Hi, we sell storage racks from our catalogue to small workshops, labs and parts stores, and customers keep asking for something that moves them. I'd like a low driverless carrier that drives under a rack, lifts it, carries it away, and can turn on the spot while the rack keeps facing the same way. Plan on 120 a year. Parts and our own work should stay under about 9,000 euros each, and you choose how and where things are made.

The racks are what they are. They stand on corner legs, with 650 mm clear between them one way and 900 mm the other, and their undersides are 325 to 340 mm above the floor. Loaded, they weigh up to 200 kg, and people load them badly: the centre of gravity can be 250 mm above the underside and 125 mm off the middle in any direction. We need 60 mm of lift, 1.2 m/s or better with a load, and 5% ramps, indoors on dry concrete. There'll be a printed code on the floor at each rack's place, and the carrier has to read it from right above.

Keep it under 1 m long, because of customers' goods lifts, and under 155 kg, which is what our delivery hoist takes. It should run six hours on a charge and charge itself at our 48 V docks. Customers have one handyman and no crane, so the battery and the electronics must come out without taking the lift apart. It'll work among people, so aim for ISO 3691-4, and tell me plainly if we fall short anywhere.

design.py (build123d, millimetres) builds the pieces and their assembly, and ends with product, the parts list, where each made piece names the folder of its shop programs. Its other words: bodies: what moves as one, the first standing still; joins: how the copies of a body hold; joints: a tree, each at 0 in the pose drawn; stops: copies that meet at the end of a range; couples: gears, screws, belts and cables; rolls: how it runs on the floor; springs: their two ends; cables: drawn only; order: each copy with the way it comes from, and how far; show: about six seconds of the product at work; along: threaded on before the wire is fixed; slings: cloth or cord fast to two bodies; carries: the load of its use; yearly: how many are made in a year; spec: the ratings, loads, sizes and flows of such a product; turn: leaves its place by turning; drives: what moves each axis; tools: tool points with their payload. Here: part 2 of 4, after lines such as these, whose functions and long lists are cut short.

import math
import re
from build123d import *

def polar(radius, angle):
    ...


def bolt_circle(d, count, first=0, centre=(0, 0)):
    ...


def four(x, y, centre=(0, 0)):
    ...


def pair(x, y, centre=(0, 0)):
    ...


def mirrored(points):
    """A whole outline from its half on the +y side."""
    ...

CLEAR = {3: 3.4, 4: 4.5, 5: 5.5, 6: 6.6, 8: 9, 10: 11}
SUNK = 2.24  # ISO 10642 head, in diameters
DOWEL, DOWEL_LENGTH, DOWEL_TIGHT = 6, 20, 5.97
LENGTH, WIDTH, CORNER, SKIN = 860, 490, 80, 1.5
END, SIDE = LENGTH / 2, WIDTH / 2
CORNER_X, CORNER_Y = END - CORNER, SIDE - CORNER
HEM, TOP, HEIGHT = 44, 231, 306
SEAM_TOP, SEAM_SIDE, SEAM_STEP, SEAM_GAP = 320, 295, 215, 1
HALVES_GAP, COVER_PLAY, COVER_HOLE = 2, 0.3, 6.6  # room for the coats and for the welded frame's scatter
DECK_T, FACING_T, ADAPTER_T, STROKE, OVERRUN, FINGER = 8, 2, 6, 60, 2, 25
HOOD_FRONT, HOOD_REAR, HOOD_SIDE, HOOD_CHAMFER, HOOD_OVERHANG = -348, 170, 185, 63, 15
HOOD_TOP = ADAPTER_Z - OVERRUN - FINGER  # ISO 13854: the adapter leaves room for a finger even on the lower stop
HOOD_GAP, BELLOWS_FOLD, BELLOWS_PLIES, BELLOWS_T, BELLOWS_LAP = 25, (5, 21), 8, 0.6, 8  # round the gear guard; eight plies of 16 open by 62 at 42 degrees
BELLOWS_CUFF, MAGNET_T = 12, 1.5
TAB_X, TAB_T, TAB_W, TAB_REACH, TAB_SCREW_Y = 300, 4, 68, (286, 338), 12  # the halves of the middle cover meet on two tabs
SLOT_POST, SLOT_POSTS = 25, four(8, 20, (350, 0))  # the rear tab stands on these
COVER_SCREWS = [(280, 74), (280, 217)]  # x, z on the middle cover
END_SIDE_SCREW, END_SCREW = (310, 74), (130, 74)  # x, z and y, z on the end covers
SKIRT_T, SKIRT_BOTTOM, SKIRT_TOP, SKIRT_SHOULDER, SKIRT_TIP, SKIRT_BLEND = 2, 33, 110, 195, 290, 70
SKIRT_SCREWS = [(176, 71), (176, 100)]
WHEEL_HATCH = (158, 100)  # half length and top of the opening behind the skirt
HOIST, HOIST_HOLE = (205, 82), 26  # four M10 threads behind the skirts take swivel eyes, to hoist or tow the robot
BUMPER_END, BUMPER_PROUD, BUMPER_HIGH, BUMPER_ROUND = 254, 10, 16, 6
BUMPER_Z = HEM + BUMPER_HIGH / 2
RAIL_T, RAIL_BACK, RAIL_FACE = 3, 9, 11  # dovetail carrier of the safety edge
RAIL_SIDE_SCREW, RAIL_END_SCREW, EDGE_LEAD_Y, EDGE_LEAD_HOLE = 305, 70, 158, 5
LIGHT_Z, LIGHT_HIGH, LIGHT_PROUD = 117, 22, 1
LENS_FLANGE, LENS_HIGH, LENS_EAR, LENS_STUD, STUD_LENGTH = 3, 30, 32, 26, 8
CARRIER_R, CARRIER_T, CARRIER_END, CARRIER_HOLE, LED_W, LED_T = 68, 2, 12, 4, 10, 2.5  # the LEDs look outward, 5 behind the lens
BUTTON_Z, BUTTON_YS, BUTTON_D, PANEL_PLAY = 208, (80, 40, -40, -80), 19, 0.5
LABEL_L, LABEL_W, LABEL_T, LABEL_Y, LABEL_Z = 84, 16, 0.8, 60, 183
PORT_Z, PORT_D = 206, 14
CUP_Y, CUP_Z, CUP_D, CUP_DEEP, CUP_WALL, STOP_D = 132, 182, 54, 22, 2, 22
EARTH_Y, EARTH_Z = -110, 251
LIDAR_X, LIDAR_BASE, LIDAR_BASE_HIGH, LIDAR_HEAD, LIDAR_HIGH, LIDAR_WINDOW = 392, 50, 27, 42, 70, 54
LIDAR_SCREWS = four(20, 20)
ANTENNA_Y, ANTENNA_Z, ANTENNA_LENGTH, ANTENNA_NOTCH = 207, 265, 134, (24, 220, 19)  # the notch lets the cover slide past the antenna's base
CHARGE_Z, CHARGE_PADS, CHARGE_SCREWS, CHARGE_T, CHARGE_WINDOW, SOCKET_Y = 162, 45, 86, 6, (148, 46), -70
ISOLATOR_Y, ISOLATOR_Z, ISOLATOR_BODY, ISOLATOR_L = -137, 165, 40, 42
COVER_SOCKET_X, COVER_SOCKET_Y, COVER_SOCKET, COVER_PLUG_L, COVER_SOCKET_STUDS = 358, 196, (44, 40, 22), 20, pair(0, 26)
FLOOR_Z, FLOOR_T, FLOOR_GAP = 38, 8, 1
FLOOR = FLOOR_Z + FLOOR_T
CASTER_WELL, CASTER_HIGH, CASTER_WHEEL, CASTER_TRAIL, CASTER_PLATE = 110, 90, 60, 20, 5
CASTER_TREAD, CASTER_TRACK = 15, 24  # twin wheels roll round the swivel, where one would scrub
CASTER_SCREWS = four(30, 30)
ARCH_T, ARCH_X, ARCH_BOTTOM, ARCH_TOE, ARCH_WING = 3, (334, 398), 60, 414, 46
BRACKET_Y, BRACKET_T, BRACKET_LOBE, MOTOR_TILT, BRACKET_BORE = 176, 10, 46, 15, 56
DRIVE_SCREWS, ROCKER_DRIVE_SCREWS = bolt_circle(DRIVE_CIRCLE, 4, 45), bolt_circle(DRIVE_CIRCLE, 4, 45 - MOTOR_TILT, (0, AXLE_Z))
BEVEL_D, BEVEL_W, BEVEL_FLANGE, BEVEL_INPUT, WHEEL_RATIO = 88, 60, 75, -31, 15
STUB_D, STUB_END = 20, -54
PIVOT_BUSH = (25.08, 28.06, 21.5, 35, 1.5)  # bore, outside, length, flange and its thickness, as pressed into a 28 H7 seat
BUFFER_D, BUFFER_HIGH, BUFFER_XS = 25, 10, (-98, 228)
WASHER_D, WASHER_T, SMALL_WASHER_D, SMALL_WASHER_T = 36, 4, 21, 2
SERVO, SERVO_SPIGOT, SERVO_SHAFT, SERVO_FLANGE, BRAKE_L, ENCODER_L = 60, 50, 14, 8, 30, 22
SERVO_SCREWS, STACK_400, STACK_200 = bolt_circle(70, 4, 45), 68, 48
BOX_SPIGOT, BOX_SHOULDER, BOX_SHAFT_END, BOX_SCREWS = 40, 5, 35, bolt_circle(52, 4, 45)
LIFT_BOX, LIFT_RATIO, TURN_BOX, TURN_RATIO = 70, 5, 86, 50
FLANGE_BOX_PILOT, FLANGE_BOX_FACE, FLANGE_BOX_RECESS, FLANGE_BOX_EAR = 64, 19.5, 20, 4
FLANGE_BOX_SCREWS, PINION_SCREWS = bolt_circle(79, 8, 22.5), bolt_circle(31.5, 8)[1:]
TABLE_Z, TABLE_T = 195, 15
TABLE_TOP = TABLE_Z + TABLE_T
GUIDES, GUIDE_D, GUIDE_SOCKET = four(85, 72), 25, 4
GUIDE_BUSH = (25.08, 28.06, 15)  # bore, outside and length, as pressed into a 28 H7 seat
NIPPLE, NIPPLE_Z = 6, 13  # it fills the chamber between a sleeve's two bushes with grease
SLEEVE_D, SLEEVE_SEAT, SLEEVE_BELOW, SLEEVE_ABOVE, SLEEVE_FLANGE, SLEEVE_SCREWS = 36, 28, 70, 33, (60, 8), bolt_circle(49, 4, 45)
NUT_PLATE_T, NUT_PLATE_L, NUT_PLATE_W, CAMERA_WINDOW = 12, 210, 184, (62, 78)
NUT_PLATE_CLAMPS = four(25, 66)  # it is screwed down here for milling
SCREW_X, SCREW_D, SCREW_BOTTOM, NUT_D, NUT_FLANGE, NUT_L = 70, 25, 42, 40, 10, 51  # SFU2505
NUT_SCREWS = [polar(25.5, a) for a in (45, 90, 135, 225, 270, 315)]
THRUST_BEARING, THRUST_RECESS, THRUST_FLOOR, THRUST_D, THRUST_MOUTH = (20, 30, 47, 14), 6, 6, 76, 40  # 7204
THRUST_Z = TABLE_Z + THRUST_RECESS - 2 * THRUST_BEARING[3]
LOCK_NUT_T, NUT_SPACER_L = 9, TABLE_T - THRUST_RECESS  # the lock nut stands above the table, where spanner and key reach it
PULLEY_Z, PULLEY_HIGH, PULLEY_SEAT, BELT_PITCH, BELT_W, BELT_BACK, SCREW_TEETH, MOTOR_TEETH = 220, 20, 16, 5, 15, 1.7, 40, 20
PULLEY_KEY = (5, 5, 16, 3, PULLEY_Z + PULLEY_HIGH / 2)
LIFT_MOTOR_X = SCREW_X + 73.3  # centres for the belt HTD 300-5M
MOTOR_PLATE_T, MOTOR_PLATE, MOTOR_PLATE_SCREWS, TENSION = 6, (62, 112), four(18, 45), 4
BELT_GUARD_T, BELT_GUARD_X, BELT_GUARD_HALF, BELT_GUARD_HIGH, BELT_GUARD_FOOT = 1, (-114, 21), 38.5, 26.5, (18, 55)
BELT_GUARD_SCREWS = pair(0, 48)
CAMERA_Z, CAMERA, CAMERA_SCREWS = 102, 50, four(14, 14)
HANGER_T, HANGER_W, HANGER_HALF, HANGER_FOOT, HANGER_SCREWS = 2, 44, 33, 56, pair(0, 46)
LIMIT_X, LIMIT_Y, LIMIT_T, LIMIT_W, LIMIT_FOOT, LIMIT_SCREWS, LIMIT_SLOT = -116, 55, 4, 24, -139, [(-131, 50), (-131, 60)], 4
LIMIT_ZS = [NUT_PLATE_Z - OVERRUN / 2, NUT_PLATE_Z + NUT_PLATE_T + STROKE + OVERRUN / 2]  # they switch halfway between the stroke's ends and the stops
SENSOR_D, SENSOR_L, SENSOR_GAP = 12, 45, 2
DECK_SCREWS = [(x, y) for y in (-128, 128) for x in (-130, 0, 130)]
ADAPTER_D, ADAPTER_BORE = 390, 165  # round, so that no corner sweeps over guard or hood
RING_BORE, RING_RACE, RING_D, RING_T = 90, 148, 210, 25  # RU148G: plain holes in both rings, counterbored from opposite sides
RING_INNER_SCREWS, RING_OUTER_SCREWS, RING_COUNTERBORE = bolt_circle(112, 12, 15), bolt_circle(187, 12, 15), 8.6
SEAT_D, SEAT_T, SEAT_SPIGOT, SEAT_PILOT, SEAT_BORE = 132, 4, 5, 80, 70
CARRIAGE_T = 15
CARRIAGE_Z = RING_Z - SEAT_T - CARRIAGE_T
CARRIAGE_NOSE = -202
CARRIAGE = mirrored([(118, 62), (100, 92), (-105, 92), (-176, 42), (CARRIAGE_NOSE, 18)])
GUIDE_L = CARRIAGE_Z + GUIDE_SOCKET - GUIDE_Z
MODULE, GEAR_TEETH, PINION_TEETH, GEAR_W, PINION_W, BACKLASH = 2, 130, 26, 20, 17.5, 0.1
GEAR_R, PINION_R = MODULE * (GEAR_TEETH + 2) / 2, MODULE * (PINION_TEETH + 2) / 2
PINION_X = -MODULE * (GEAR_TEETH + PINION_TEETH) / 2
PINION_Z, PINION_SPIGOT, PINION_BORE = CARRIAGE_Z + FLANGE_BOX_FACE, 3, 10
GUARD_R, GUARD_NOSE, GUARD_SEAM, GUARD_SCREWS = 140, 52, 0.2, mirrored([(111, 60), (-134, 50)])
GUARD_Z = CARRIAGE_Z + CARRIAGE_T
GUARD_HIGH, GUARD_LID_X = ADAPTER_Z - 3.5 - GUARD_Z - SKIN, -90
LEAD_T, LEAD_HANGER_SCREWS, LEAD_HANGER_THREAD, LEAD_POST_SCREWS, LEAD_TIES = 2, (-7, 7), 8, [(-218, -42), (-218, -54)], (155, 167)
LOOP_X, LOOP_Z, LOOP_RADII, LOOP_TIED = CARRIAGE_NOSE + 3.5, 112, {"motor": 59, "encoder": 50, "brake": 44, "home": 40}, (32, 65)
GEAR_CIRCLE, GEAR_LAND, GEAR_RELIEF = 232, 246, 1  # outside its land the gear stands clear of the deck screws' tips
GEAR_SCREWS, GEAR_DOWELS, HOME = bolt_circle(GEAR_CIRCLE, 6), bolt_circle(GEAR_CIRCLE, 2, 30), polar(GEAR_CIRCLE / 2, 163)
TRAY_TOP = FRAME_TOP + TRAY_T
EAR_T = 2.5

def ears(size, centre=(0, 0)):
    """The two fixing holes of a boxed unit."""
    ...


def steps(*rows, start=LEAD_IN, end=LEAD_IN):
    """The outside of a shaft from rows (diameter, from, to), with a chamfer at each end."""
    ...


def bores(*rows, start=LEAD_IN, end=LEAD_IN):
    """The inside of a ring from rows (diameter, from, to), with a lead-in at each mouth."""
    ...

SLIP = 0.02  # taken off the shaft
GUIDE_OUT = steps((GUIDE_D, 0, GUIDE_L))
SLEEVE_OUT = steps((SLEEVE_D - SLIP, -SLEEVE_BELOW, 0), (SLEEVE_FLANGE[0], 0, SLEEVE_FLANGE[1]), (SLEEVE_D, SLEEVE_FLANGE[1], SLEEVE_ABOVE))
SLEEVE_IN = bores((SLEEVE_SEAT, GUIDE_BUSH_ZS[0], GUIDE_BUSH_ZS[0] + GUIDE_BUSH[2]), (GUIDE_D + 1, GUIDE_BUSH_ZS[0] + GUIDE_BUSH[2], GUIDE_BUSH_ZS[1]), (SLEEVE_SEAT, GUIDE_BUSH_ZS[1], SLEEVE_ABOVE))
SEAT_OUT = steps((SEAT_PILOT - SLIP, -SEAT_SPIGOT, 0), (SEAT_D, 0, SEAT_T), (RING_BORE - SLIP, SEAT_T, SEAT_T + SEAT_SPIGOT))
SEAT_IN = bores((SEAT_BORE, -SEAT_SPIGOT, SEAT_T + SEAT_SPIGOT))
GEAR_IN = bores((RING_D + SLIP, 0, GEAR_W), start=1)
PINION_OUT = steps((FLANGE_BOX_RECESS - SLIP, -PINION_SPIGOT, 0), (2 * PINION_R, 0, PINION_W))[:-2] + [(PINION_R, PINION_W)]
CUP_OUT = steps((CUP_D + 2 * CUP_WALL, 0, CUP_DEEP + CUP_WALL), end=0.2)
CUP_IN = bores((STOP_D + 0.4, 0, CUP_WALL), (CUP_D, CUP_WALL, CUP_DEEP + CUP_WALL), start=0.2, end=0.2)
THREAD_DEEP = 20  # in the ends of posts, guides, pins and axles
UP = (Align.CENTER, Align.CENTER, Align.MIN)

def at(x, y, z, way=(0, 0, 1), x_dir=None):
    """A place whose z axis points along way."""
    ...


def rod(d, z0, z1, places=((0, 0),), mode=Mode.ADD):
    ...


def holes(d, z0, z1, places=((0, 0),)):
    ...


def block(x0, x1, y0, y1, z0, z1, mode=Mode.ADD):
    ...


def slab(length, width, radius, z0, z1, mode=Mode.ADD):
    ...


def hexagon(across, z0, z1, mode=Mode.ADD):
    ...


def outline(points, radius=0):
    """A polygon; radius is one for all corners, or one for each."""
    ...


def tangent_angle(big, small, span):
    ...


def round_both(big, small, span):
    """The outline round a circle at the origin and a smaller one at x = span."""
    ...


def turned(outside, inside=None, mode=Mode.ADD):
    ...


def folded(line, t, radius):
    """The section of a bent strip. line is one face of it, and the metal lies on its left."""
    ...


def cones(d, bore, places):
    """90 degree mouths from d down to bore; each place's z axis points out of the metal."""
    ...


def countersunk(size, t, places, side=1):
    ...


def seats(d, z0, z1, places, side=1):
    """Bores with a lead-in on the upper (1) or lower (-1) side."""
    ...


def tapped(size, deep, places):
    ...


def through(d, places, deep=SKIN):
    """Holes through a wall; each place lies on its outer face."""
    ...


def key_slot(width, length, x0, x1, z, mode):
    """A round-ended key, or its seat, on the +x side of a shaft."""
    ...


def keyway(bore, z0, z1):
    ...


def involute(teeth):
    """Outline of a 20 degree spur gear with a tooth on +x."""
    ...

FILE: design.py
def make_belt_guard():
    """Keeps cables, and a fitter's hand, out of the belt."""
    t, half, high, (x0, x1), (foot_w, foot) = BELT_GUARD_T, BELT_GUARD_HALF, BELT_GUARD_HIGH, BELT_GUARD_X, BELT_GUARD_FOOT
    with BuildPart() as part:
        extrude(Plane.YZ.offset(x0 + 3 * t) * folded([(half, 3 * t), (half, high), (-half, high), (-half, 3 * t)], t, t), x1 - x0 - 6 * t, dir=(1, 0, 0))
        extrude(Plane.YZ * folded([(foot, t), (half, t), (half, high), (-half, high), (-half, t), (-foot, t)], t, t), foot_w / 2, both=True)
        extrude(Plane.XZ * folded([(x1, 3 * t), (x1, high), (x0, high), (x0, 3 * t)], t, t), half - 3 * t, both=True)
        holes(SMALL_WASHER_D + TENSION + 3, high - t, high, [(0, 0), (SCREW_X - LIFT_MOTOR_X, 0)])
        holes(CLEAR[4], 0, t, BELT_GUARD_SCREWS)
    return part.part


def make_nut_plate():
    with BuildPart() as part:
        slab(NUT_PLATE_L, NUT_PLATE_W, 10, 0, NUT_PLATE_T)
        slab(*CAMERA_WINDOW, 6, 0, NUT_PLATE_T, Mode.SUBTRACT)
        seats(NUT_D, 0, NUT_PLATE_T, [(SCREW_X, 0)], -1)
        seats(GUIDE_D + SLIP, NUT_PLATE_T - GUIDE_SOCKET, NUT_PLATE_T, GUIDES)
        countersunk(10, NUT_PLATE_T, GUIDES, -1)
        holes(6, 0, NUT_PLATE_T, [(SCREW_X + x, y) for x, y in NUT_SCREWS])
        holes(CLEAR[6], 0, NUT_PLATE_T, NUT_PLATE_CLAMPS)
    return part.part


def make_guide_shaft():
    with BuildPart() as part:
        turned(GUIDE_OUT)
        tapped(10, THREAD_DEEP, [at(0, 0, 0, (0, 0, -1)), at(0, 0, GUIDE_L)])
    return part.part


NIPPLE_AT = at(0, SLEEVE_D / 2, NIPPLE_Z, (0, 1, 0))


def make_guide_sleeve():
    with BuildPart() as part:
        turned(SLEEVE_OUT, SLEEVE_IN)
        holes(CLEAR[5], 0, SLEEVE_FLANGE[1], SLEEVE_SCREWS)
        through(NIPPLE, [NIPPLE_AT], SLEEVE_D / 4)
    return part.part


def make_camera_hanger():
    low = CAMERA_Z + CAMERA - TABLE_Z
    line = [(-HANGER_FOOT, -HANGER_T), (-HANGER_HALF, -HANGER_T), (-HANGER_HALF, low), (HANGER_HALF, low), (HANGER_HALF, -HANGER_T), (HANGER_FOOT, -HANGER_T)]
    with BuildPart() as part:
        extrude(Plane.YZ * folded(line, HANGER_T, HANGER_T), HANGER_W / 2, both=True)
        holes(CLEAR[5], -HANGER_T, 0, HANGER_SCREWS)
        holes(CLEAR[3], low, low + HANGER_T, CAMERA_SCREWS)
        holes(18, low, low + HANGER_T)
    return part.part


def make_switch_bracket():
    """Its slots set the height at which the switches trip."""
    with BuildPart() as part:
        section = folded([(LIMIT_X + LIMIT_T, FLOOR + 0.5), (LIMIT_X + LIMIT_T, TABLE_Z), (LIMIT_FOOT, TABLE_Z)], LIMIT_T, LIMIT_T)
        extrude(Plane.XZ.offset(-LIMIT_Y) * section, LIMIT_W / 2, both=True)
        holes(CLEAR[5], TABLE_Z - LIMIT_T, TABLE_Z, LIMIT_SCREWS)
        with BuildSketch(Plane.YZ.offset(LIMIT_X)):
            with Locations(*((LIMIT_Y, z) for z in LIMIT_ZS)):
                SlotCenterToCenter(LIMIT_SLOT, SENSOR_D + 0.4, rotation=90)
        extrude(amount=LIMIT_T, mode=Mode.SUBTRACT)
    return part.part


# ---- Carriage and deck
CARRIAGE_RELIEF = 16  # over the ball screw's end


def make_carriage():
    with BuildPart() as part:
        extrude(outline(CARRIAGE, 8), CARRIAGE_T)
        seats(SEAT_PILOT, 0, CARRIAGE_T, [(0, 0)])
        seats(FLANGE_BOX_PILOT, 0, CARRIAGE_T, [(PINION_X, 0)], -1)
        seats(GUIDE_D + SLIP, 0, GUIDE_SOCKET, GUIDES, -1)
        countersunk(10, CARRIAGE_T, GUIDES)
        holes(8, 0, CARRIAGE_T, RING_INNER_SCREWS)
        holes(4, 0, CARRIAGE_T, [(PINION_X + x, y) for x, y in FLANGE_BOX_SCREWS])
        tapped(4, LEAD_HANGER_THREAD, [at(CARRIAGE_NOSE, y, CARRIAGE_T / 2, (-1, 0, 0)) for y in LEAD_HANGER_SCREWS])
        holes(CARRIAGE_RELIEF, 0, CARRIAGE_T, [(SCREW_X, 0)])
        holes(SENSOR_D, 0, CARRIAGE_T, [HOME])
        holes(4, 0, CARRIAGE_T, GUARD_SCREWS)
    return part.part


def make_lead_hanger():
    """Hangs from the carriage's nose, and carries the moving end of the loop. It is drawn in the robot's y and z."""
    stem, wide, low, high = LEAD_HANGER_SCREWS[1] + 7, LOOP_TIED[1] + 5, LEAD_TIES[0] - 7, LEAD_TIES[1] + 7
    with BuildPart() as part:
        with BuildSketch():
            add(outline([(-stem, GUARD_Z - 1), (-stem, high), (stem, low), (wide, low), (wide, high), (stem, high + 12), (stem, GUARD_Z - 1)], 3))
            with Locations(*((y, z) for y in LOOP_TIED for z in LEAD_TIES)):
                SlotOverall(6, 3, rotation=90, mode=Mode.SUBTRACT)  # for cable ties
        extrude(amount=LEAD_T)
        holes(CLEAR[4], 0, LEAD_T, [(y, CARRIAGE_Z + CARRIAGE_T / 2) for y in LEAD_HANGER_SCREWS])
    return part.part


def make_lead_post():
    """Stands on the tray, and carries the fixed ends of the loops."""
    section = folded([(LEAD_POST_SCREWS[0][0] - 7, TRAY_TOP), (CARRIAGE_NOSE, TRAY_TOP), (CARRIAGE_NOSE, LEAD_TIES[1] + 7)], LEAD_T, LEAD_T)
    with BuildPart() as part:
        extrude(Plane.XZ.offset(LOOP_TIED[0] - 5) * section, LOOP_TIED[1] - LOOP_TIED[0] + 10, dir=(0, -1, 0))
        block(-END, LEAD_POST_SCREWS[0][0] + 4, LEAD_POST_SCREWS[1][1] - 7, -SIDE, 0, TOP, Mode.SUBTRACT)  # clears a driver's ear
        with BuildSketch(Plane.YZ.offset(CARRIAGE_NOSE)) as face:
            with Locations(*((-y, z) for y in LOOP_TIED for z in LEAD_TIES)):
                SlotOverall(6, 3, rotation=90)
        extrude(face.sketch, -LEAD_T, mode=Mode.SUBTRACT)
        holes(CLEAR[4], TRAY_TOP, TRAY_TOP + LEAD_T, LEAD_POST_SCREWS)
    return part.part


def guard_outline(over=0):
    return round_both(GUARD_R + over, GUARD_NOSE + over, PINION_X)


def guard_side(side):
    """On the outside of the guard's wall, in the middle of a straight."""
    x, y = polar(1, side * tangent_angle(GUARD_R, GUARD_NOSE, PINION_X))
    return at((PINION_X + (GUARD_R + GUARD_NOSE) * x) / 2, (GUARD_R + GUARD_NOSE) * y / 2, GUARD_HIGH / 2, (x, y, 0), (0, 0, 1))


def make_guard_pan():
    """With its wall it keeps fingers out of the gears, and their grease in."""
    with BuildPart() as part:
        extrude(guard_outline(), SKIN, dir=(0, 0, 1))
        holes(SEAT_D + 2, 0, SKIN)
        holes(FLANGE_BOX_PILOT + 4, 0, SKIN, [(PINION_X, 0)])
        holes(SENSOR_D + 4, 0, SKIN, [HOME])
        holes(CLEAR[4], 0, SKIN, GUARD_SCREWS)
    return part.part


def make_guard_wall():
    with BuildPart() as part:
        with BuildSketch():
            add(guard_outline())
            add(guard_outline(-SKIN), mode=Mode.SUBTRACT)
        extrude(amount=GUARD_HIGH)
        with Locations(guard_side(1)):
            Box(GUARD_HIGH, GUARD_SEAM, 4 * SKIN, mode=Mode.SUBTRACT)
    return part.part


def make_guard_lid():
    """Covers the pinion."""
    with BuildPart() as part:
        extrude(guard_outline(), SKIN, dir=(0, 0, 1))
        holes(2 * GEAR_R + 4, 0, SKIN)
        block(GUARD_LID_X, END, -SIDE, SIDE, 0, SKIN, Mode.SUBTRACT)
        holes(11, 0, SKIN, GUARD_SCREWS[1:3])
    return part.part


def make_ring_seat():
    with BuildPart() as part:
        turned(SEAT_OUT, SEAT_IN)
        holes(CLEAR[8], 0, SEAT_T, RING_INNER_SCREWS)
    return part.part


def make_ring_gear():
    with BuildPart() as part:
        extrude(involute(GEAR_TEETH), GEAR_W - GEAR_RELIEF, dir=(0, 0, 1))
        rod(GEAR_LAND, 0, GEAR_W)
        turned(GEAR_IN, mode=Mode.SUBTRACT)
        holes(6, 0, GEAR_W, [*GEAR_SCREWS, HOME])
        holes(DOWEL_TIGHT, 0, GEAR_W, GEAR_DOWELS)
    return part.part


def make_pinion():
    """Centred in the gearbox's output flange, and screwed on it."""
    with BuildPart() as part:
        extrude(involute(PINION_TEETH), PINION_W, dir=(0, 0, 1))
        turned(PINION_OUT[:3])
        holes(PINION_BORE, -PINION_SPIGOT, PINION_W)
        holes(CLEAR[5], 0, PINION_W, PINION_SCREWS)
    return part.part


def make_deck_adapter():
    with BuildPart() as part:
        rod(ADAPTER_D, 0, ADAPTER_T)
        holes(ADAPTER_BORE, 0, ADAPTER_T)
        holes(8, 0, ADAPTER_T, RING_OUTER_SCREWS)
        countersunk(6, ADAPTER_T, GEAR_SCREWS)
        holes(6, 0, ADAPTER_T, DECK_SCREWS)
        holes(DOWEL + 0.2, 0, ADAPTER_T, GEAR_DOWELS)
    return part.part


def make_deck():
    with BuildPart() as part:
        slab(LENGTH, WIDTH, CORNER, 0, DECK_T)
        countersunk(6, DECK_T, DECK_SCREWS)
    return part.part


def make_deck_facing():
    """Rubber, on which a rack stays put in an emergency stop."""
    with BuildPart() as part:
        slab(LENGTH, WIDTH, CORNER, 0, FACING_T)
        holes(SUNK * 6 + 0.6, 0, FACING_T, DECK_SCREWS)
    return part.part


# ---- Covers: TIG corner seams, ground flush. They are drawn about the robot's origin; end is -1 at the front and 1 at the rear
def on_end(end, y, z, proud=0):
    return at(end * (END + proud), y, z, (end, 0, 0))


def on_side(side, x, z, proud=0):
    return at(x, side * (SIDE + proud), z, (0, side, 0))


def corner_place(x, y, z):
    """At the centre of a rounded corner, turned so that the corner lies between +x and +y."""
    return Pos(x, y, z) * Rot(0, 0, math.degrees(math.atan2(math.copysign(1, y), math.copysign(1, x))) - 45)


def quarter(section):
    """A section (radius, z) swept round a corner."""
    return revolve(Plane.XZ * section, Axis.Z, 90, mode=Mode.PRIVATE)


def light_window():
    r, half = CORNER - SKIN, LIGHT_HIGH / 2
    with BuildPart(mode=Mode.PRIVATE) as part:
        add(quarter(outline([(r - 1, -half), (CORNER + 1, -half), (CORNER + 1, half), (r - 1, half)])))
        for plane in (Plane.YZ.offset(r - 1), Plane((0, r - 1, 0), x_dir=(1, 0, 0), z_dir=(0, 1, 0))):
            with BuildSketch(plane):
                Circle(half)
                Rectangle(half, 2 * half, align=(Align.MIN, Align.CENTER), mode=Mode.SUBTRACT)
            extrude(amount=SKIN + 2)
    return part.part


def end_wall(end):
    """What the front and the rear wall share."""
    reach = SEAM_SIDE + SEAM_GAP
    line = [(end * x, end * y) for x, y in ((reach, -SIDE), (END, -SIDE), (END, SIDE), (reach, SIDE))]
    extrude(Plane.XY.offset(HEM) * folded(line, SKIN, CORNER - SKIN), TOP - HEM)
    block(0, end * (SEAM_TOP + SEAM_GAP), -WIDTH, WIDTH, SEAM_STEP - SEAM_GAP, TOP, Mode.SUBTRACT)
    with Locations(*(corner_place(end * CORNER_X, side * CORNER_Y, LIGHT_Z) for side in (1, -1))):
        add(light_window(), mode=Mode.SUBTRACT)
    for side in (1, -1):
        through(COVER_HOLE, [on_end(end, side * END_SCREW[0], END_SCREW[1]), on_side(side, end * END_SIDE_SCREW[0], END_SIDE_SCREW[1])])
        through(CLEAR[3], [on_end(end, side * RAIL_END_SCREW, BUMPER_Z), on_side(side, end * RAIL_SIDE_SCREW, BUMPER_Z)])
    through(EDGE_LEAD_HOLE + 1, [on_end(end, end * EDGE_LEAD_Y, BUMPER_Z)])
    through(CUP_D, [on_end(end, CUP_Y, CUP_Z)])


def make_front_wall():
    with BuildPart() as part:
        end_wall(-1)
        through(BUTTON_D + PANEL_PLAY, [on_end(-1, y, BUTTON_Z) for y in BUTTON_YS])
        through(SENSOR_D + PANEL_PLAY, [on_end(-1, 0, PORT_Z)])
    return part.part

def make_rear_wall():
    with BuildPart() as part:
        end_wall(1)
        through(CUP_D, [on_end(1, ISOLATOR_Y, ISOLATOR_Z)])
        through(BUTTON_D + PANEL_PLAY, [on_end(1, side * SOCKET_Y, BUTTON_Z) for side in (1, -1)])
        extrude(Plane.YZ.offset(END) * outline(four(CHARGE_WINDOW[0] / 2, CHARGE_WINDOW[1] / 2, (0, CHARGE_Z)), 6), -SKIN, mode=Mode.SUBTRACT)
        through(CLEAR[4], [on_end(1, side * CHARGE_SCREWS, CHARGE_Z) for side in (1, -1)])
    return part.part


def end_top(end):
    """The lidar's window is open toward the seam, so that the cover slides off and leaves the lidar as it is set."""
    x0, x1, y = end * (SEAM_TOP + SEAM_GAP), end * (END - SKIN), SIDE - SKIN
    extrude(outline(mirrored([(x1, y), (x0, y)]), [CORNER - SKIN, 0, 0, CORNER - SKIN]), SKIN)
    extrude(outline(four(LIDAR_X + LIDAR_WINDOW / 2, LIDAR_WINDOW / 2), 2), SKIN, mode=Mode.SUBTRACT)


def hood_half(x, inset=0):
    """Half the hood's width on its front chamfer at x."""
    return HOOD_SIDE - HOOD_CHAMFER + x - HOOD_FRONT - inset * math.sqrt(2)


HOOD_LEDGE = 6  # of cover inside the hood's walls, for the weld


def make_front_top():
    x0, x1 = -SEAM_TOP, HOOD_FRONT + HOOD_LEDGE
    with BuildPart() as part:
        end_top(-1)
        extrude(outline(mirrored([(x0, hood_half(x0, HOOD_LEDGE)), (x1, hood_half(x1, HOOD_LEDGE))])), SKIN, mode=Mode.SUBTRACT)
    return part.part


def make_rear_top():
    with BuildPart() as part:
        end_top(1)
    return part.part


def nose_line():
    x = -SEAM_TOP - SEAM_GAP - SKIN / math.sqrt(2)
    return mirrored([(x, hood_half(x)), (HOOD_FRONT, hood_half(HOOD_FRONT))])


def make_nose_wall():
    """Its tongue fills the front top's slot behind the lidar."""
    half, high = LIDAR_WINDOW / 2 - 1, HOOD_TOP - TOP
    tongue = [(-LIDAR_X + LIDAR_WINDOW / 2, -SKIN), (HOOD_FRONT + SKIN, -SKIN), (HOOD_FRONT + SKIN, high)]
    with BuildPart() as part:
        extrude(folded(nose_line(), SKIN, SKIN), high)
        block(-END, 0, -half - SKIN, half + SKIN, 0, 2 * SKIN, Mode.SUBTRACT)
        extrude(Plane.XZ * folded(tongue, SKIN, SKIN), half, both=True)
        through(CLEAR[5], [at(HOOD_FRONT, EARTH_Y, EARTH_Z - TOP, (-1, 0, 0))])
    return part.part


def make_nose_lid():
    x0, x1 = -SEAM_TOP - SEAM_GAP, HOOD_FRONT + SKIN
    with BuildPart() as part:
        extrude(outline(mirrored([(x0, hood_half(x0, SKIN)), (x1, hood_half(x1, SKIN))]), [0, SKIN, SKIN, 0]), SKIN)
    return part.part


def mirror_of(right):
    with BuildPart() as part:
        add(mirror(right, Plane.XZ, mode=Mode.PRIVATE))
    return part.part


def make_right_cover():
    """Half of the middle cover. It slides off sideways under the deck, past the bumpers and the antenna's base."""
    knee, y = HOOD_SIDE - HOOD_LEDGE - hood_half(0, HOOD_LEDGE), HOOD_SIDE - HOOD_LEDGE
    with BuildPart() as part:
        extrude(Plane.YZ * folded([(SIDE, HEM), (SIDE, TOP), (HALVES_GAP / 2, TOP)], SKIN, SKIN), SEAM_TOP, both=True)
        for end in (1, -1):
            block(end * SEAM_SIDE, end * END, 0, WIDTH, 0, SEAM_STEP, Mode.SUBTRACT)
            block(end * (BUMPER_END - 1), end * END, 0, WIDTH, 0, HEM + BUMPER_HIGH + 1, Mode.SUBTRACT)
        extrude(Plane.XZ * outline(four(*WHEEL_HATCH), 15), WIDTH, both=True, mode=Mode.SUBTRACT)
        with BuildSketch(Plane.XY.offset(TOP)):
            add(outline(mirrored([(HOOD_REAR - HOOD_LEDGE / 2, y), (knee, y), (-SEAM_TOP, hood_half(-SEAM_TOP, HOOD_LEDGE))])))
            Rectangle(ANTENNA_NOTCH[0], 2 * ANTENNA_NOTCH[1])
        extrude(amount=-SKIN, mode=Mode.SUBTRACT)
        through(COVER_HOLE, [on_side(1, end * x, z) for end in (1, -1) for x, z in COVER_SCREWS + SKIRT_SCREWS])
        through(HOIST_HOLE, [on_side(1, end * HOIST[0], HOIST[1]) for end in (1, -1)])
        holes(CLEAR[5], TOP - SKIN, TOP, [(TAB_X, TAB_SCREW_Y)])
    return part.part


def make_left_cover():
    return mirror_of(make_right_cover())


HOOD_HIGH = HOOD_TOP - TOP
HOOD_REACH = HOOD_REAR + HOOD_HIGH * math.tan(math.radians(HOOD_OVERHANG))


def make_right_hood_wall():
    with BuildPart() as part:
        extrude(folded([(HOOD_REACH, HOOD_SIDE), (HOOD_FRONT + HOOD_CHAMFER, HOOD_SIDE), (-SEAM_TOP, hood_half(-SEAM_TOP))], SKIN, SKIN), HOOD_HIGH)
        extrude(Plane.XZ * outline([(HOOD_REAR, 0), (HOOD_REACH, 0), (HOOD_REACH, HOOD_HIGH)]), WIDTH, both=True, mode=Mode.SUBTRACT)
        block(-ANTENNA_NOTCH[0] / 2, ANTENNA_NOTCH[0] / 2, 0, WIDTH, 0, ANTENNA_NOTCH[2], Mode.SUBTRACT)
    return part.part


def make_left_hood_wall():
    return mirror_of(make_right_hood_wall())


def make_right_hood_lid():
    y = HOOD_SIDE - SKIN
    plan = [(END, HALVES_GAP / 2), (END, y), (y - hood_half(0, SKIN), y), (-SEAM_TOP, hood_half(-SEAM_TOP, SKIN)), (-SEAM_TOP, HALVES_GAP / 2)]
    with BuildPart() as part:
        extrude(Plane.XZ * folded([(HOOD_REAR, 0), (HOOD_REACH, HOOD_HIGH), (-SEAM_TOP, HOOD_HIGH)], SKIN, SKIN), y, both=True)
        extrude(outline(plan, [0, 0, SKIN, 0, 0]), HOOD_HIGH, mode=Mode.INTERSECT)
        extrude(Pos(0, 0, HOOD_HIGH - SKIN) * guard_outline(HOOD_GAP), SKIN, dir=(0, 0, 1), mode=Mode.SUBTRACT)
        holes(CLEAR[5], HOOD_HIGH - SKIN, HOOD_HIGH, [(-TAB_X, TAB_SCREW_Y)])
    return part.part


def make_left_hood_lid():
    return mirror_of(make_right_hood_lid())


def make_cover_tab():
    """Welded under the nose's lid; both halves of the middle cover slide over it, and are screwed to it."""
    with BuildPart() as part:
        extrude(outline(mirrored([(x, TAB_W / 2) for x in TAB_REACH]), 6), TAB_T)
        holes(4, 0, TAB_T, pair(0, TAB_SCREW_Y, (TAB_X, 0)))
    return part.part


def make_slot_cover():
    """The rear tab. It also closes the rear top's slot behind the lidar."""
    with BuildPart() as part:
        extrude(outline(mirrored([(x, TAB_W / 2) for x in (TAB_REACH[0], LIDAR_X - LIDAR_WINDOW / 2)]), 4), TAB_T)
        holes(4, 0, TAB_T, pair(0, TAB_SCREW_Y, (TAB_X, 0)))
        holes(CLEAR[4], 0, TAB_T, SLOT_POSTS)
    return part.part


def make_switch_cup():
    with BuildPart() as part:
        turned(CUP_OUT, CUP_IN)
    return part.part


def make_skirt():
    x, z = BUMPER_END - SEAM_GAP, HEM + BUMPER_HIGH + SEAM_GAP
    half = [(x, SKIRT_BOTTOM), (x, z), (SKIRT_TIP, z), (SKIRT_SHOULDER, SKIRT_TOP)]
    radii = [2, 0, 0.5, SKIRT_BLEND]
    with BuildPart() as part:
        extrude(outline([*half, *((-x, z) for x, z in half[::-1])], radii + radii[::-1]), SKIRT_T)
        holes(COVER_HOLE, 0, SKIRT_T, [(end * x, z) for end in (1, -1) for x, z in SKIRT_SCREWS])
    return part.part


def round_the_end(section):
    """A section (distance from the cover, z) led round the +x end, as the bumper runs."""
    for side in (1, -1):
        start = Plane((BUMPER_END, side * SIDE, 0), x_dir=(0, side, 0), z_dir=(side, 0, 0))
        extrude(start * section, CORNER_X - BUMPER_END, dir=(1, 0, 0))
        add(corner_place(CORNER_X, side * CORNER_Y, 0) * quarter(Pos(CORNER, 0) * section))
    extrude(Pos(END, 0, 0) * (Plane.XZ * section), CORNER_Y, both=True)


RAIL_SECTION = mirrored([(RAIL_T, RAIL_FACE / 2), (0, RAIL_BACK / 2)])


def rail_screws():
    return [*(on_end(1, side * RAIL_END_SCREW, 0, RAIL_T) for side in (1, -1)), *(on_side(side, RAIL_SIDE_SCREW, 0, RAIL_T) for side in (1, -1))]


def make_bumper_rail():
    with BuildPart() as part:
        round_the_end(outline(RAIL_SECTION))
        through(CLEAR[3], rail_screws(), RAIL_T)
        cones(SUNK * 3, CLEAR[3], rail_screws())
        through(EDGE_LEAD_HOLE, [on_end(1, EDGE_LEAD_Y, 0)], RAIL_T)
    return part.part


def make_corner_lens():
    """About the corner's centre. It goes into its window along the diagonal, so its ends slope and its ears have slots."""
    r, half = CORNER - SKIN, LIGHT_HIGH / 2 - 0.3
    chord = r / math.sqrt(2)
    with BuildPart() as part:
        add(quarter(outline([(r - 1, -half), (CORNER + LIGHT_PROUD, -half), (CORNER + LIGHT_PROUD, half), (r - 1, half)])))
        block(r - 1, CORNER + LIGHT_PROUD, -half, 0, -half, half)
        block(-half, 0, r - 1, CORNER + LIGHT_PROUD, -half, half)
        with BuildSketch(Plane((0, 0, 0), x_dir=(-1, 1, 0), z_dir=(1, 1, 0))):
            Rectangle(2 * chord, 2 * half)
            with Locations(*pair(chord, 0)):
                Ellipse(half / math.sqrt(2), half)
        extrude(amount=2 * CORNER, mode=Mode.INTERSECT)
        extrude(folded([(r, -LENS_EAR), (r, r), (-LENS_EAR, r)], LENS_FLANGE, r - LENS_FLANGE), LENS_HIGH / 2, both=True)
        for plane in (Plane.YZ.offset(r - LENS_FLANGE), Plane((0, r - LENS_FLANGE, 0), x_dir=(1, 0, 0), z_dir=(0, 1, 0))):
            for width, start in ((3.6, 0), (5.2, LENS_FLANGE - 1)):
                with BuildSketch(plane.offset(start)):
                    with Locations((-LENS_STUD + STUD_LENGTH / 2, 0)):
                        SlotCenterToCenter(STUD_LENGTH + 1, width)
                extrude(amount=LENS_FLANGE - start, mode=Mode.SUBTRACT)
    return part.part


def make_light_carrier():
    """A white trough behind the lens, on the same two studs. The LED strip sticks on its floor, and shines out through the lens."""
    r, t, half = CORNER - SKIN - LENS_FLANGE, CARRIER_T, LENS_HIGH / 2

    def band(outer, inner, reach):
        return folded([(outer, -reach), (outer, outer), (-reach, outer)], outer - inner, inner)

    with BuildPart() as part:
        extrude(band(r, CARRIER_R - t, CARRIER_END + t), half, both=True)
        block(r - t, r, -LENS_EAR, -CARRIER_END, -half, half)
        block(-LENS_EAR, -CARRIER_END, r - t, r, -half, half)
        extrude(band(CORNER, CARRIER_R, CARRIER_END), half - t, both=True, mode=Mode.SUBTRACT)
        for plane in (Plane.YZ.offset(r - t), Plane((0, r - t, 0), x_dir=(1, 0, 0), z_dir=(0, 1, 0))):
            with BuildSketch(plane):
                with Locations((-LENS_STUD + (STUD_LENGTH - LENS_FLANGE) / 2, 0)):
                    SlotCenterToCenter(STUD_LENGTH - LENS_FLANGE + 1, 3.6)
            extrude(amount=t, mode=Mode.SUBTRACT)
        through(CARRIER_HOLE, [at(*polar(CARRIER_R, 45), 0, (*polar(1, 45), 0), (0, 0, 1))], 2 * t)  # for the strip's lead
    return part.part


def make_label_plate():
    with BuildPart() as part:
        slab(LABEL_L, LABEL_W, 3, 0, LABEL_T)
    return part.part


# ---- Bought parts, drawn to their catalogue sizes
PLAY = 0.1  # on the diameter, between the fixed and the moving part of a unit


def make_screw(kind, size, length):
    """ISO 4762 cap, ISO 7380 button or ISO 10642 countersunk head."""
    r = size / 2
    tip = [(r - 0.12 * size, -length), (r, 0.12 * size - length)]
    head = {3: 5.5, 4: 7, 5: 8.5, 6: 10, 8: 13, 10: 16}[size] / 2
    shape = {"ISO4762": [(r, 0), (head, 0), (head, 0.9 * size), (head - 0.1 * size, size)],
             "ISO7380": [(r, 0), (0.95 * size, 0), (0.95 * size, 0.08 * size), (0.86 * size, 0.22 * size), (0.66 * size, 0.42 * size), (0.38 * size, 0.55 * size)],
             "ISO10642": [(r, r - SUNK * r), (SUNK * r, 0)]}[kind]
    with BuildPart() as part:
        turned(tip + shape)
        hexagon(size * (0.8 if kind == "ISO4762" else 0.6), shape[-1][1] - size * (0.55 if kind == "ISO4762" else 0.33), shape[-1][1], Mode.SUBTRACT)
    return part.part


def make_nut(size, across, high):
    with BuildPart() as part:
        hexagon(across, 0, high)
        holes(size, 0, high)
    return part.part


def make_weld_stud():
    with BuildPart() as part:
        rod(4.5, 0, 0.7)
        rod(3, 0, STUD_LENGTH)
    return part.part


def make_dowel():
    with BuildPart() as part:
        turned(steps((DOWEL, 0, DOWEL_LENGTH), start=0.6, end=0.6))
    return part.part


def make_key(key, shaft):
    width, high, length, deep, z = key
    with BuildPart() as part:
        key_slot(width, length, shaft / 2 - deep, shaft / 2 - deep + high, z, Mode.ADD)
    return part.part


def make_inner_ring(bearing):
    bore, shoulder, _, width = bearing
    with BuildPart() as part:
        turned([(shoulder / 2, 0), (shoulder / 2, width)], bores((bore, 0, width)))
    return part.part


def make_outer_ring(bearing):
    _, shoulder, outside, width = bearing
    with BuildPart() as part:
        turned(steps((outside, 0, width)), [((shoulder + PLAY) / 2, z) for z in (0, width)])
    return part.part


def make_rod(d, z0, z1):
    with BuildPart() as part:
        rod(d, z0, z1)
    return part.part


def servo_body(z0, z1):
    """The square frame, with its corners hollowed for the flange screws."""
    slab(SERVO, SERVO, 4, z0, z1)
    holes(16, z0, z1, four(27, 27))


def make_servo_stator(stack):
    with BuildPart() as part:
        servo_body(-stack, -SERVO_FLANGE)
        slab(SERVO, SERVO, 4, -SERVO_FLANGE, 0)
        rod(SERVO_SPIGOT, 0, 3)
        block(SERVO / 2, SERVO / 2 + 12, 4, 18, -stack + 2, -stack + 20)  # plug
        holes(CLEAR[5], -SERVO_FLANGE, 0, SERVO_SCREWS)
        holes(SERVO_SHAFT + PLAY, -stack, 3)
        holes(32, -stack + 8, -12)
    return part.part


def make_servo_brake(stack):
    with BuildPart() as part:
        servo_body(-stack - BRAKE_L, -stack)
        block(SERVO / 2, SERVO / 2 + 10, -3.5, 3.5, -stack - 22, -stack - 8)  # plug
        holes(SERVO_SHAFT + 1, -stack - BRAKE_L, -stack)
        holes(44, -stack - 12, -stack - 8)
    return part.part


def make_servo_encoder(stack):
    z = -stack - BRAKE_L
    with BuildPart() as part:
        servo_body(z - ENCODER_L, z)
        block(SERVO / 2, SERVO / 2 + 12, -18, -4, z - 15, z - 1)  # plug
        holes(38, z - ENCODER_L + 4, z)
    return part.part


def make_servo_rotor(stack):
    z = -stack - BRAKE_L
    with BuildPart() as part:
        turned(steps((8, z - 12, z - 8), (34, z - 8, z - 7), (8, z - 7, z), (SERVO_SHAFT, z, -stack - 11.8), (43, -stack - 11.8, -stack - 8.2),
                     (SERVO_SHAFT, -stack - 8.2, -stack + 8.1), (31, -stack + 8.1, -12.1), (SERVO_SHAFT, -12.1, 30)))
        key_slot(5, 20, 4, 9, 18, Mode.ADD)
    return part.part


def servo_flange(z):
    """The face of a reducer that takes a servo, looking toward -z."""
    holes(SERVO_SPIGOT, z, z + 4)
    holes(5, z, z + 12, SERVO_SCREWS)
    holes(30 + PLAY, z, z + 36)


def make_reducer_input(tip):
    """Keyed sleeve and first pinion, from the servo's flange."""
    with BuildPart() as part:
        turned(steps((30, 5, 35.9), (14, 35.9, tip)))
        holes(SERVO_SHAFT, 5, 30)
        keyway(SERVO_SHAFT, 5, 30)
    return part.part


def make_planetary_case(length):
    with BuildPart() as part:
        rod(SERVO, 26 - length, 0)
        slab(SERVO, SERVO, 4, -length, 26 - length)
        rod(BOX_SPIGOT, 0, 3)
        servo_flange(-length)
        holes(5, -12, 0, BOX_SCREWS)
        holes(15, 36 - length, 38 - length)
        holes(42, 38 - length, -16)
        holes(17 + PLAY, -16, 3)
    return part.part


def make_planetary_output(length):
    with BuildPart() as part:
        turned(steps((41, -22, -16.1), (17, -16.1, BOX_SHOULDER), (SERVO_SHAFT, BOX_SHOULDER, BOX_SHAFT_END)))
        rod(13, 39 - length, -22, bolt_circle(27.4, 3))
        key_slot(5, 25, 4, 9, 20, Mode.ADD)
        holes(5, BOX_SHAFT_END - 12, BOX_SHAFT_END)
    return part.part


def make_flange_box_case():
    with BuildPart() as part:
        turned(steps((70, 26 - TURN_BOX, -FLANGE_BOX_EAR), (86, -FLANGE_BOX_EAR, 0), (FLANGE_BOX_PILOT - SLIP, 0, 7), (FLANGE_BOX_PILOT - 1, 7, 16)))
        slab(SERVO, SERVO, 4, -TURN_BOX, 26 - TURN_BOX)
        servo_flange(-TURN_BOX)
        holes(CLEAR[4], -FLANGE_BOX_EAR, 0, FLANGE_BOX_SCREWS)
        holes(15, 36 - TURN_BOX, 38 - TURN_BOX)
        holes(42, 38 - TURN_BOX, -16)
        holes(40 + PLAY, -16, 16)
    return part.part


def make_flange_box_output():
    with BuildPart() as part:
        turned(steps((41, -22, -16.1), (40, -16.1, FLANGE_BOX_FACE)))
        rod(13, 39 - TURN_BOX, -22, bolt_circle(27.4, 3))
        holes(FLANGE_BOX_RECESS, FLANGE_BOX_FACE - 8, FLANGE_BOX_FACE)
        holes(5, FLANGE_BOX_FACE - 9, FLANGE_BOX_FACE, PINION_SCREWS)
    return part.part


BEVEL_MOTOR = at(BEVEL_FLANGE, 0, BEVEL_INPUT, (-1, 0, 0), (0, 0, 1))


def make_bevel_case():
    with BuildPart(mode=Mode.PRIVATE) as neck:
        slab(SERVO, SERVO, 4, 0, 50)
        servo_flange(0)
        holes(15, 0, 50)
    with BuildPart() as part:
        rod(BEVEL_D, -BEVEL_W, 0)
        rod(BRACKET_BORE, 0, 3)
        with Locations(BEVEL_MOTOR):
            Box(SERVO - 8, SERVO - 8, 50, align=UP, mode=Mode.SUBTRACT)
        add(BEVEL_MOTOR * neck.part)
        holes(72, -48, -18)
        holes(30 + PLAY, -BEVEL_W, 0)
        holes(36, 0, 3)
        holes(6, -14, 0, DRIVE_SCREWS)
    return part.part


def make_bevel_output():
    with BuildPart() as part:
        turned(steps((30, 1 - BEVEL_W, -47.9), (70, -47.9, BEVEL_INPUT - 7.2), (30, BEVEL_INPUT - 7.2, -0.5)), bores((STUB_D, 1 - BEVEL_W, -0.5)))
        keyway(STUB_D, -BEVEL_W, 0)
    return part.part


def make_caster_plate():
    with BuildPart() as part:
        slab(80, 80, 8, CASTER_HIGH - CASTER_PLATE, CASTER_HIGH)
        rod(54, CASTER_HIGH - 14, CASTER_HIGH - CASTER_PLATE)
        holes(CLEAR[6], CASTER_HIGH - CASTER_PLATE, CASTER_HIGH, CASTER_SCREWS)
    return part.part


def make_caster_fork():
    top, axle, inner, outer = CASTER_HIGH - 14, CASTER_WHEEL / 2, (CASTER_TRACK - CASTER_TREAD) / 2, (CASTER_TRACK + CASTER_TREAD) / 2
    with BuildPart(mode=Mode.PRIVATE) as pin:
        turned(steps((18, -outer - 1.5, -outer - PLAY), (12, -outer - PLAY, -inner + PLAY), (18, -inner + PLAY, inner - PLAY), (12, inner - PLAY, outer + PLAY), (18, outer + PLAY, outer + 1.5)))
    with BuildPart() as part:
        rod(64, top - 6, CASTER_HIGH - CASTER_PLATE - 1)
        holes(54 + PLAY, top, CASTER_HIGH)
        web = outline([(-24, top - 6), (CASTER_TRAIL - 10, axle - 11), (CASTER_TRAIL + 14, axle - 11), (24, top - 6)], [0, 9, 9, 0])
        extrude(Plane.XZ * web, inner - 1, both=True)
        add(at(CASTER_TRAIL, 0, axle, (0, 1, 0)) * pin.part)
    return part.part


def make_caster_wheel():
    with BuildPart() as part:
        revolve(Plane.XZ * outline(mirrored([(CASTER_WHEEL / 2, CASTER_TREAD / 2), (6 + PLAY / 2, CASTER_TREAD / 2)]), [4, 0, 0, 4]), Axis.Z)
    return part.part


def make_pivot_bush():
    bore, outside, length, flange, t = PIVOT_BUSH
    with BuildPart() as part:
        turned(steps((flange, -t, 0), (outside, 0, length - t), start=0.2), bores((bore, -t, length - t), end=0.3))
    return part.part


def make_buffer():
    with BuildPart() as part:
        rod(BUFFER_D, 0, BUFFER_HIGH)
        rod(6, -FLOOR_T, 0)
    return part.part


def guard_band(inner, outer, low, high):
    """A flat ring round the gear guard, between two distances from its wall."""
    extrude(Pos(0, 0, low) * (guard_outline(outer) - guard_outline(inner)), high - low, dir=(0, 0, 1))


def make_bellows():
    """Folded. Its cuff is bonded round the gear guard, and its lowest ply to the magnet."""
    (inner, outer), top = BELLOWS_FOLD, GUARD_Z + GUARD_HIGH
    foot = HOOD_TOP - SKIN
    pitch = (top - BELLOWS_T - foot) / BELLOWS_PLIES
    with BuildPart() as part:
        for k in range(BELLOWS_PLIES):
            fold, z = outer - BELLOWS_T if k % 2 else inner, foot + k * pitch
            guard_band(inner, outer, z, z + BELLOWS_T)
            guard_band(fold, fold + BELLOWS_T, z, z + pitch)
        guard_band(0, outer, top - BELLOWS_T, top)
        guard_band(0, BELLOWS_T, top - BELLOWS_CUFF, top)
    return part.part


def make_bellows_magnet():
    """It clings under the rim of the hood's lids, which slide off it sideways."""
    with BuildPart() as part:
        guard_band(BELLOWS_FOLD[0], HOOD_GAP + BELLOWS_LAP, -MAGNET_T, 0)
    return part.part


def make_ball_screw():
    top = PULLEY_Z + PULLEY_HIGH - 0.5
    with BuildPart() as part:
        turned(steps((SCREW_D, SCREW_BOTTOM, THRUST_Z), (THRUST_BEARING[0], THRUST_Z, PULLEY_Z), (PULLEY_SEAT, PULLEY_Z, top)))
        key_slot(PULLEY_KEY[0], PULLEY_KEY[2], PULLEY_SEAT / 2 - PULLEY_KEY[3], PULLEY_SEAT, PULLEY_KEY[4], Mode.SUBTRACT)
        holes(5, top - 12, top)
    return part.part


def make_ball_nut():
    with BuildPart() as part:
        rod(62, -NUT_FLANGE, 0)
        block(-24, 24, -31, 31, -NUT_FLANGE, 0, Mode.INTERSECT)
        turned(steps((NUT_D - SLIP, -1, NUT_L - NUT_FLANGE)))
        holes(SCREW_D + PLAY, -NUT_FLANGE, NUT_L)
        holes(CLEAR[6], -NUT_FLANGE, 0, NUT_SCREWS)
    return part.part


def make_lock_nut():
    with BuildPart() as part:
        turned([(13, 0), (16, 2), (16, LOCK_NUT_T)], [(10, 0), (10, LOCK_NUT_T)])
        with PolarLocations(16, 4):
            Box(4, 4, LOCK_NUT_T, align=UP, mode=Mode.SUBTRACT)
        through(2.3, [at(*polar(16, 135), LOCK_NUT_T - 4, (*polar(1, 135), 0), (0, 0, 1))], 3)  # the socket of its grub screw
    return part.part


def make_guide_bush():
    bore, outside, length = GUIDE_BUSH
    with BuildPart() as part:
        turned(steps((outside, 0, length)), bores((bore, 0, length), start=0.3, end=0.3))
    return part.part


def make_grease_nipple():
    with BuildPart() as part:
        turned([*steps((NIPPLE, -4, 0))[:-2], (NIPPLE / 2, 3), (2.2, 4), (2.2, 5.5), (3.25, 7), (3.25, 8), (2, 9.5)])
        hexagon(7, 0, 3)
    return part.part


def pulley_r(teeth):
    return teeth * BELT_PITCH / (2 * math.pi) - 0.57  # HTD 5M: the pitch line lies in the belt


def make_pulley(teeth, bore, z0, z1):
    r, rim = pulley_r(teeth), (PULLEY_HIGH - BELT_W) / 2 - 1
    with BuildPart() as part:
        rod(2 * r, 0, PULLEY_HIGH)
        holes(3.1, rim, PULLEY_HIGH - rim, bolt_circle(2 * r - 1.2, teeth))
        rod(2 * r + 6, 0, rim)
        rod(2 * r + 6, PULLEY_HIGH - rim, PULLEY_HIGH)
        rod(24, z0, z1)
        holes(bore, z0, z1)
        keyway(bore, z0, z1)
    return part.part


def make_belt():
    # its teeth are left off
    span, big, small = LIFT_MOTOR_X - SCREW_X, pulley_r(SCREW_TEETH), pulley_r(MOTOR_TEETH)
    with BuildPart() as part:
        with BuildSketch():
            add(round_both(big + BELT_BACK, small + BELT_BACK, span))
            add(round_both(big, small, span), mode=Mode.SUBTRACT)
        extrude(amount=BELT_W)
    return part.part


def race(side):
    """The vee of the crossed rollers, on the inner (-1) or the outer (1) ring."""
    r = RING_RACE / 2 + side * PLAY / 2
    return [(r, 0), (r, RING_T / 2 - 5), (r + 5, RING_T / 2), (r, RING_T / 2 + 5), (r, RING_T)]


def make_slewing_inner():
    with BuildPart() as part:
        turned(race(-1), bores((RING_BORE, 0, RING_T)))
        holes(CLEAR[8], 0, RING_T, RING_INNER_SCREWS)
        holes(14, RING_T - RING_COUNTERBORE, RING_T, RING_INNER_SCREWS)
    return part.part


def make_slewing_outer():
    with BuildPart() as part:
        turned(steps((RING_D, 0, RING_T), start=1, end=1), race(1))
        holes(CLEAR[8], 0, RING_T, RING_OUTER_SCREWS)
        holes(14, 0, RING_COUNTERBORE, RING_OUTER_SCREWS)
    return part.part


def make_proximity_switch():
    with BuildPart() as part:
        turned(steps((8, -SENSOR_L, 5 - SENSOR_L), (SENSOR_D, 5 - SENSOR_L, 0)))
    return part.part


def make_camera():
    with BuildPart() as part:
        slab(CAMERA, CAMERA, 6, 0, CAMERA)
        turned([(21, 0), (18, 4)], [(10, 0), (10, 4)], Mode.SUBTRACT)  # ring light round the lens
        rod(14, CAMERA, CAMERA + 12)
        holes(3, CAMERA - 8, CAMERA, CAMERA_SCREWS)
    return part.part


def make_lidar():
    r = LIDAR_HEAD / 2
    with BuildPart() as part:
        slab(LIDAR_BASE, LIDAR_BASE, 3, 0, LIDAR_BASE_HIGH)
        head = [(0, LIDAR_BASE_HIGH), (r + 3, LIDAR_BASE_HIGH), (r + 1, LIDAR_BASE_HIGH + 5), (r - 0.5, LIDAR_HIGH), (0, LIDAR_HIGH)]
        revolve(Plane.XZ * outline(head, [0, 0, 6, 3, 0]), Axis.Z)
        holes(CLEAR[3], 0, LIDAR_BASE_HIGH, LIDAR_SCREWS)
    return part.part


ANTENNA_FOOT = 30


def make_antenna_base():
    with BuildPart() as part:
        turned(steps((10, -TABLE_T, 0), (13, 0, ANTENNA_FOOT), (6.35, ANTENNA_FOOT, ANTENNA_FOOT + 7)))
        hexagon(15, 0, 6)
    return part.part


def make_antenna():
    """A blade on a knuckle, folded toward -x."""
    z = ANTENNA_Z - TABLE_TOP - ANTENNA_FOOT
    with BuildPart() as part:
        turned(steps((14, 0, z - 4), end=1))
        with BuildSketch(Plane.XY.offset(z - 3)):
            add(outline(mirrored([(-10, 7), (-40, 10), (-ANTENNA_LENGTH, 10)]), [0, 30, 7, 7, 30, 0]))
        extrude(amount=7)
        fillet(part.edges().group_by(Axis.Z)[-1], 2)
        slab(22, 15, 5, z - 6, z + 5)
        holes(6.35, 0, 8)
    return part.part


def make_button():
    # the travel of buttons, stop heads, the release key and the isolator's knob is left off
    with BuildPart() as part:
        turned([(6, -32), (6, -24), (BUTTON_D / 2, -24), (BUTTON_D / 2, 0), (11, 0), (11, 0.8), (9.5, 2), (8, 2), (8, 1.2), (7, 1.2), (7, 2)])
    return part.part


def make_charge_socket():
    with BuildPart() as part:
        turned([(BUTTON_D / 2, -16), (BUTTON_D / 2, 0), (12, 0), (12, 2), (9, 2), (9, 8)])
        holes(2.5, 0, 8, bolt_circle(7, 3))  # sleeves, so that nothing live stands out
    return part.part


def make_lead_grommet():
    with BuildPart() as part:
        turned(steps((9, -2, 0), (EDGE_LEAD_HOLE + 1.3, 0, SKIN), (EDGE_LEAD_HOLE, SKIN, SKIN + RAIL_T), end=0.3), [(1.5, -2), (1.5, SKIN + RAIL_T)])
    return part.part


def make_port():
    with BuildPart() as part:
        turned([(SENSOR_D / 2, -7), (SENSOR_D / 2, 0), (PORT_D / 2, 0), (PORT_D / 2, 0.6), (SENSOR_D / 2, 1)])
    return part.part


def make_stop_switch():
    with BuildPart() as part:
        turned([(9, -32), (9, -20), (STOP_D / 2, -20), (STOP_D / 2, 0), (20, 0), (20, 1.5), (14, 1.5), (14, 11)])
    return part.part


def make_stop_head():
    """A mushroom with a raised rim round a dished face."""
    section = [(0, 11), (11, 11), (11, 15), (17, 15), (17, 22), (15.5, 22), (15.5, 27), (10, 27), (4, 23), (0, 23)]
    with BuildPart() as part:
        revolve(Plane.XZ * outline(section, [0, 0, 0, 1, 1, 0, 2.5, 3, 4, 0]), Axis.Z)
    return part.part


ISOLATOR_DEEP = CUP_WALL + ARCH_T + ISOLATOR_L


def make_isolator():
    """Its nut clamps it and its cup on the arch's wing."""
    with BuildPart() as part:
        slab(ISOLATOR_BODY, ISOLATOR_BODY, 4, -ISOLATOR_DEEP, ISOLATOR_L - ISOLATOR_DEEP)
        turned(steps((STOP_D, ISOLATOR_L - ISOLATOR_DEEP - 1, 8)))
        slab(20, 6, 2, 8, CUP_DEEP)
    return part.part


def make_release_switch():
    with BuildPart() as part:
        turned([(6, -28), (6, -22), (BUTTON_D / 2, -22), (BUTTON_D / 2, 0), (11, 0), (11, 0.8), (9.5, 2)])
        block(-4, 4, -1, 1, -10, 2, Mode.SUBTRACT)  # keyhole
    return part.part


def make_charging_plate():
    """Fitted from inside, behind its window."""
    with BuildPart() as part:
        slab(2 * CHARGE_SCREWS + 16, CHARGE_WINDOW[1] + 10, 6, -CHARGE_T, 0)
        holes(4, -CHARGE_T, 0, pair(CHARGE_SCREWS, 0))
        holes(8, -CHARGE_T, 0, pair(CHARGE_PADS, 0))
    return part.part


def make_charging_pad():
    with BuildPart() as part:
        slab(44, 34, 4, 0, SKIN)
        rod(8, -CHARGE_T - 7, 0)
        rod(12, -CHARGE_T - 1, -CHARGE_T)
    return part.part


def make_cover_socket():
    """Hangs under an end cover's top, its mouth toward -x."""
    length, width, high = COVER_SOCKET
    with BuildPart() as part:
        slab(length, width, 2, -high, 0)
        slab(14, width + 22, 3, -LENS_FLANGE, 0)
        block(-length / 2, 12 - length / 2, 3 - width / 2, width / 2 - 3, 3 - high, -5, Mode.SUBTRACT)
        holes(CLEAR[3], -LENS_FLANGE, 0, COVER_SOCKET_STUDS)
        holes(5.2, -1, 0, COVER_SOCKET_STUDS)
    return part.part


def make_cover_plug():
    length, width, high = COVER_SOCKET
    with BuildPart() as part:
        block(-length / 2 - COVER_PLUG_L, -length / 2, -width / 2, width / 2, -high, -2)
        block(-length / 2, 12 - length / 2, 3 + PLAY - width / 2, width / 2 - 3 - PLAY, 3 + PLAY - high, -5 - PLAY)
    return part.part


def make_safety_edge():
    half = BUMPER_HIGH / 2
    shape = mirrored([(BUMPER_PROUD, half), (0, half), (0, RAIL_BACK / 2), (RAIL_T, RAIL_FACE / 2)])
    with BuildPart() as part:
        round_the_end(outline(shape, [BUMPER_ROUND, 0, 0, 0, 0, 0, 0, BUMPER_ROUND]))
    return part.part


def make_led_strip():
    """Its adhesive back is the hollow side; the LEDs stand on the outer one."""
    with BuildPart() as part:
        add(quarter(outline(mirrored([(CARRIER_R + LED_T / 2, LED_W / 2), (CARRIER_R, LED_W / 2)]))))
        with PolarLocations(CARRIER_R + LED_T * 0.7, 6, 7.5, 90):
            Box(LED_T * 0.6, 5, 5)
    return part.part


def boxed(size, plugs):
    """A case with two ears, and its plugs (x, y) on top."""
    length, width, high = size
    slab(length, width, 3, 0, high)
    slab(length + 20, min(width - 8, 30), 3, 0, EAR_T)
    holes(CLEAR[4], 0, EAR_T, ears(size))
    for x, y in plugs:
        block(x - 7, x + 7, y - 7, y + 7, high, high + PLUG_H)


PLUG_H = 8
DRIVER_PLUGS = {name: (26 * (k // 2) - 52, 16 * (k % 2) - 7) for k, name in enumerate(
    ("supply", "bus", "resistor", "safety", "logic", "encoder b", "motor b", "encoder a", "motor a"))}
COMPUTER_PLUGS = {"speaker": (-58, 0), "drives": (-58, -36), "board": (-58, 36), "left antenna": (58, -40), "front lidar": (58, -20), "camera": (58, 0), "rear lidar": (58, 20), "right antenna": (58, 40)}
SAFETY_PLUGS = {name: (22 * (k // 2) - 44, 20 * (k % 2) - 10) for k, name in enumerate(
    ("lidars", "precharge", "coils", "front cover", "right encoder", "left encoder", "drivers", "brakes", "board", "rear cover"))}
BRAKE_RELAY_PLUGS = {name: (18 * (k // 2) - 14, 18 * (k % 2) - 9) for k, name in enumerate(("supply", "safety", "turn", "left wheel", "lift", "right wheel", "release"))}
PRECHARGE_PLUGS = {"in": (-18, 8), "out": (-18, -8), "coil": (14, 0)}

BATTERY_PLUG, BATTERY_PLUG_Y, BATTERY_PLUG_Z = (10, 40, 26), 62, 113  # two keyed plugs in its rear face: left the supply, right charging and CAN
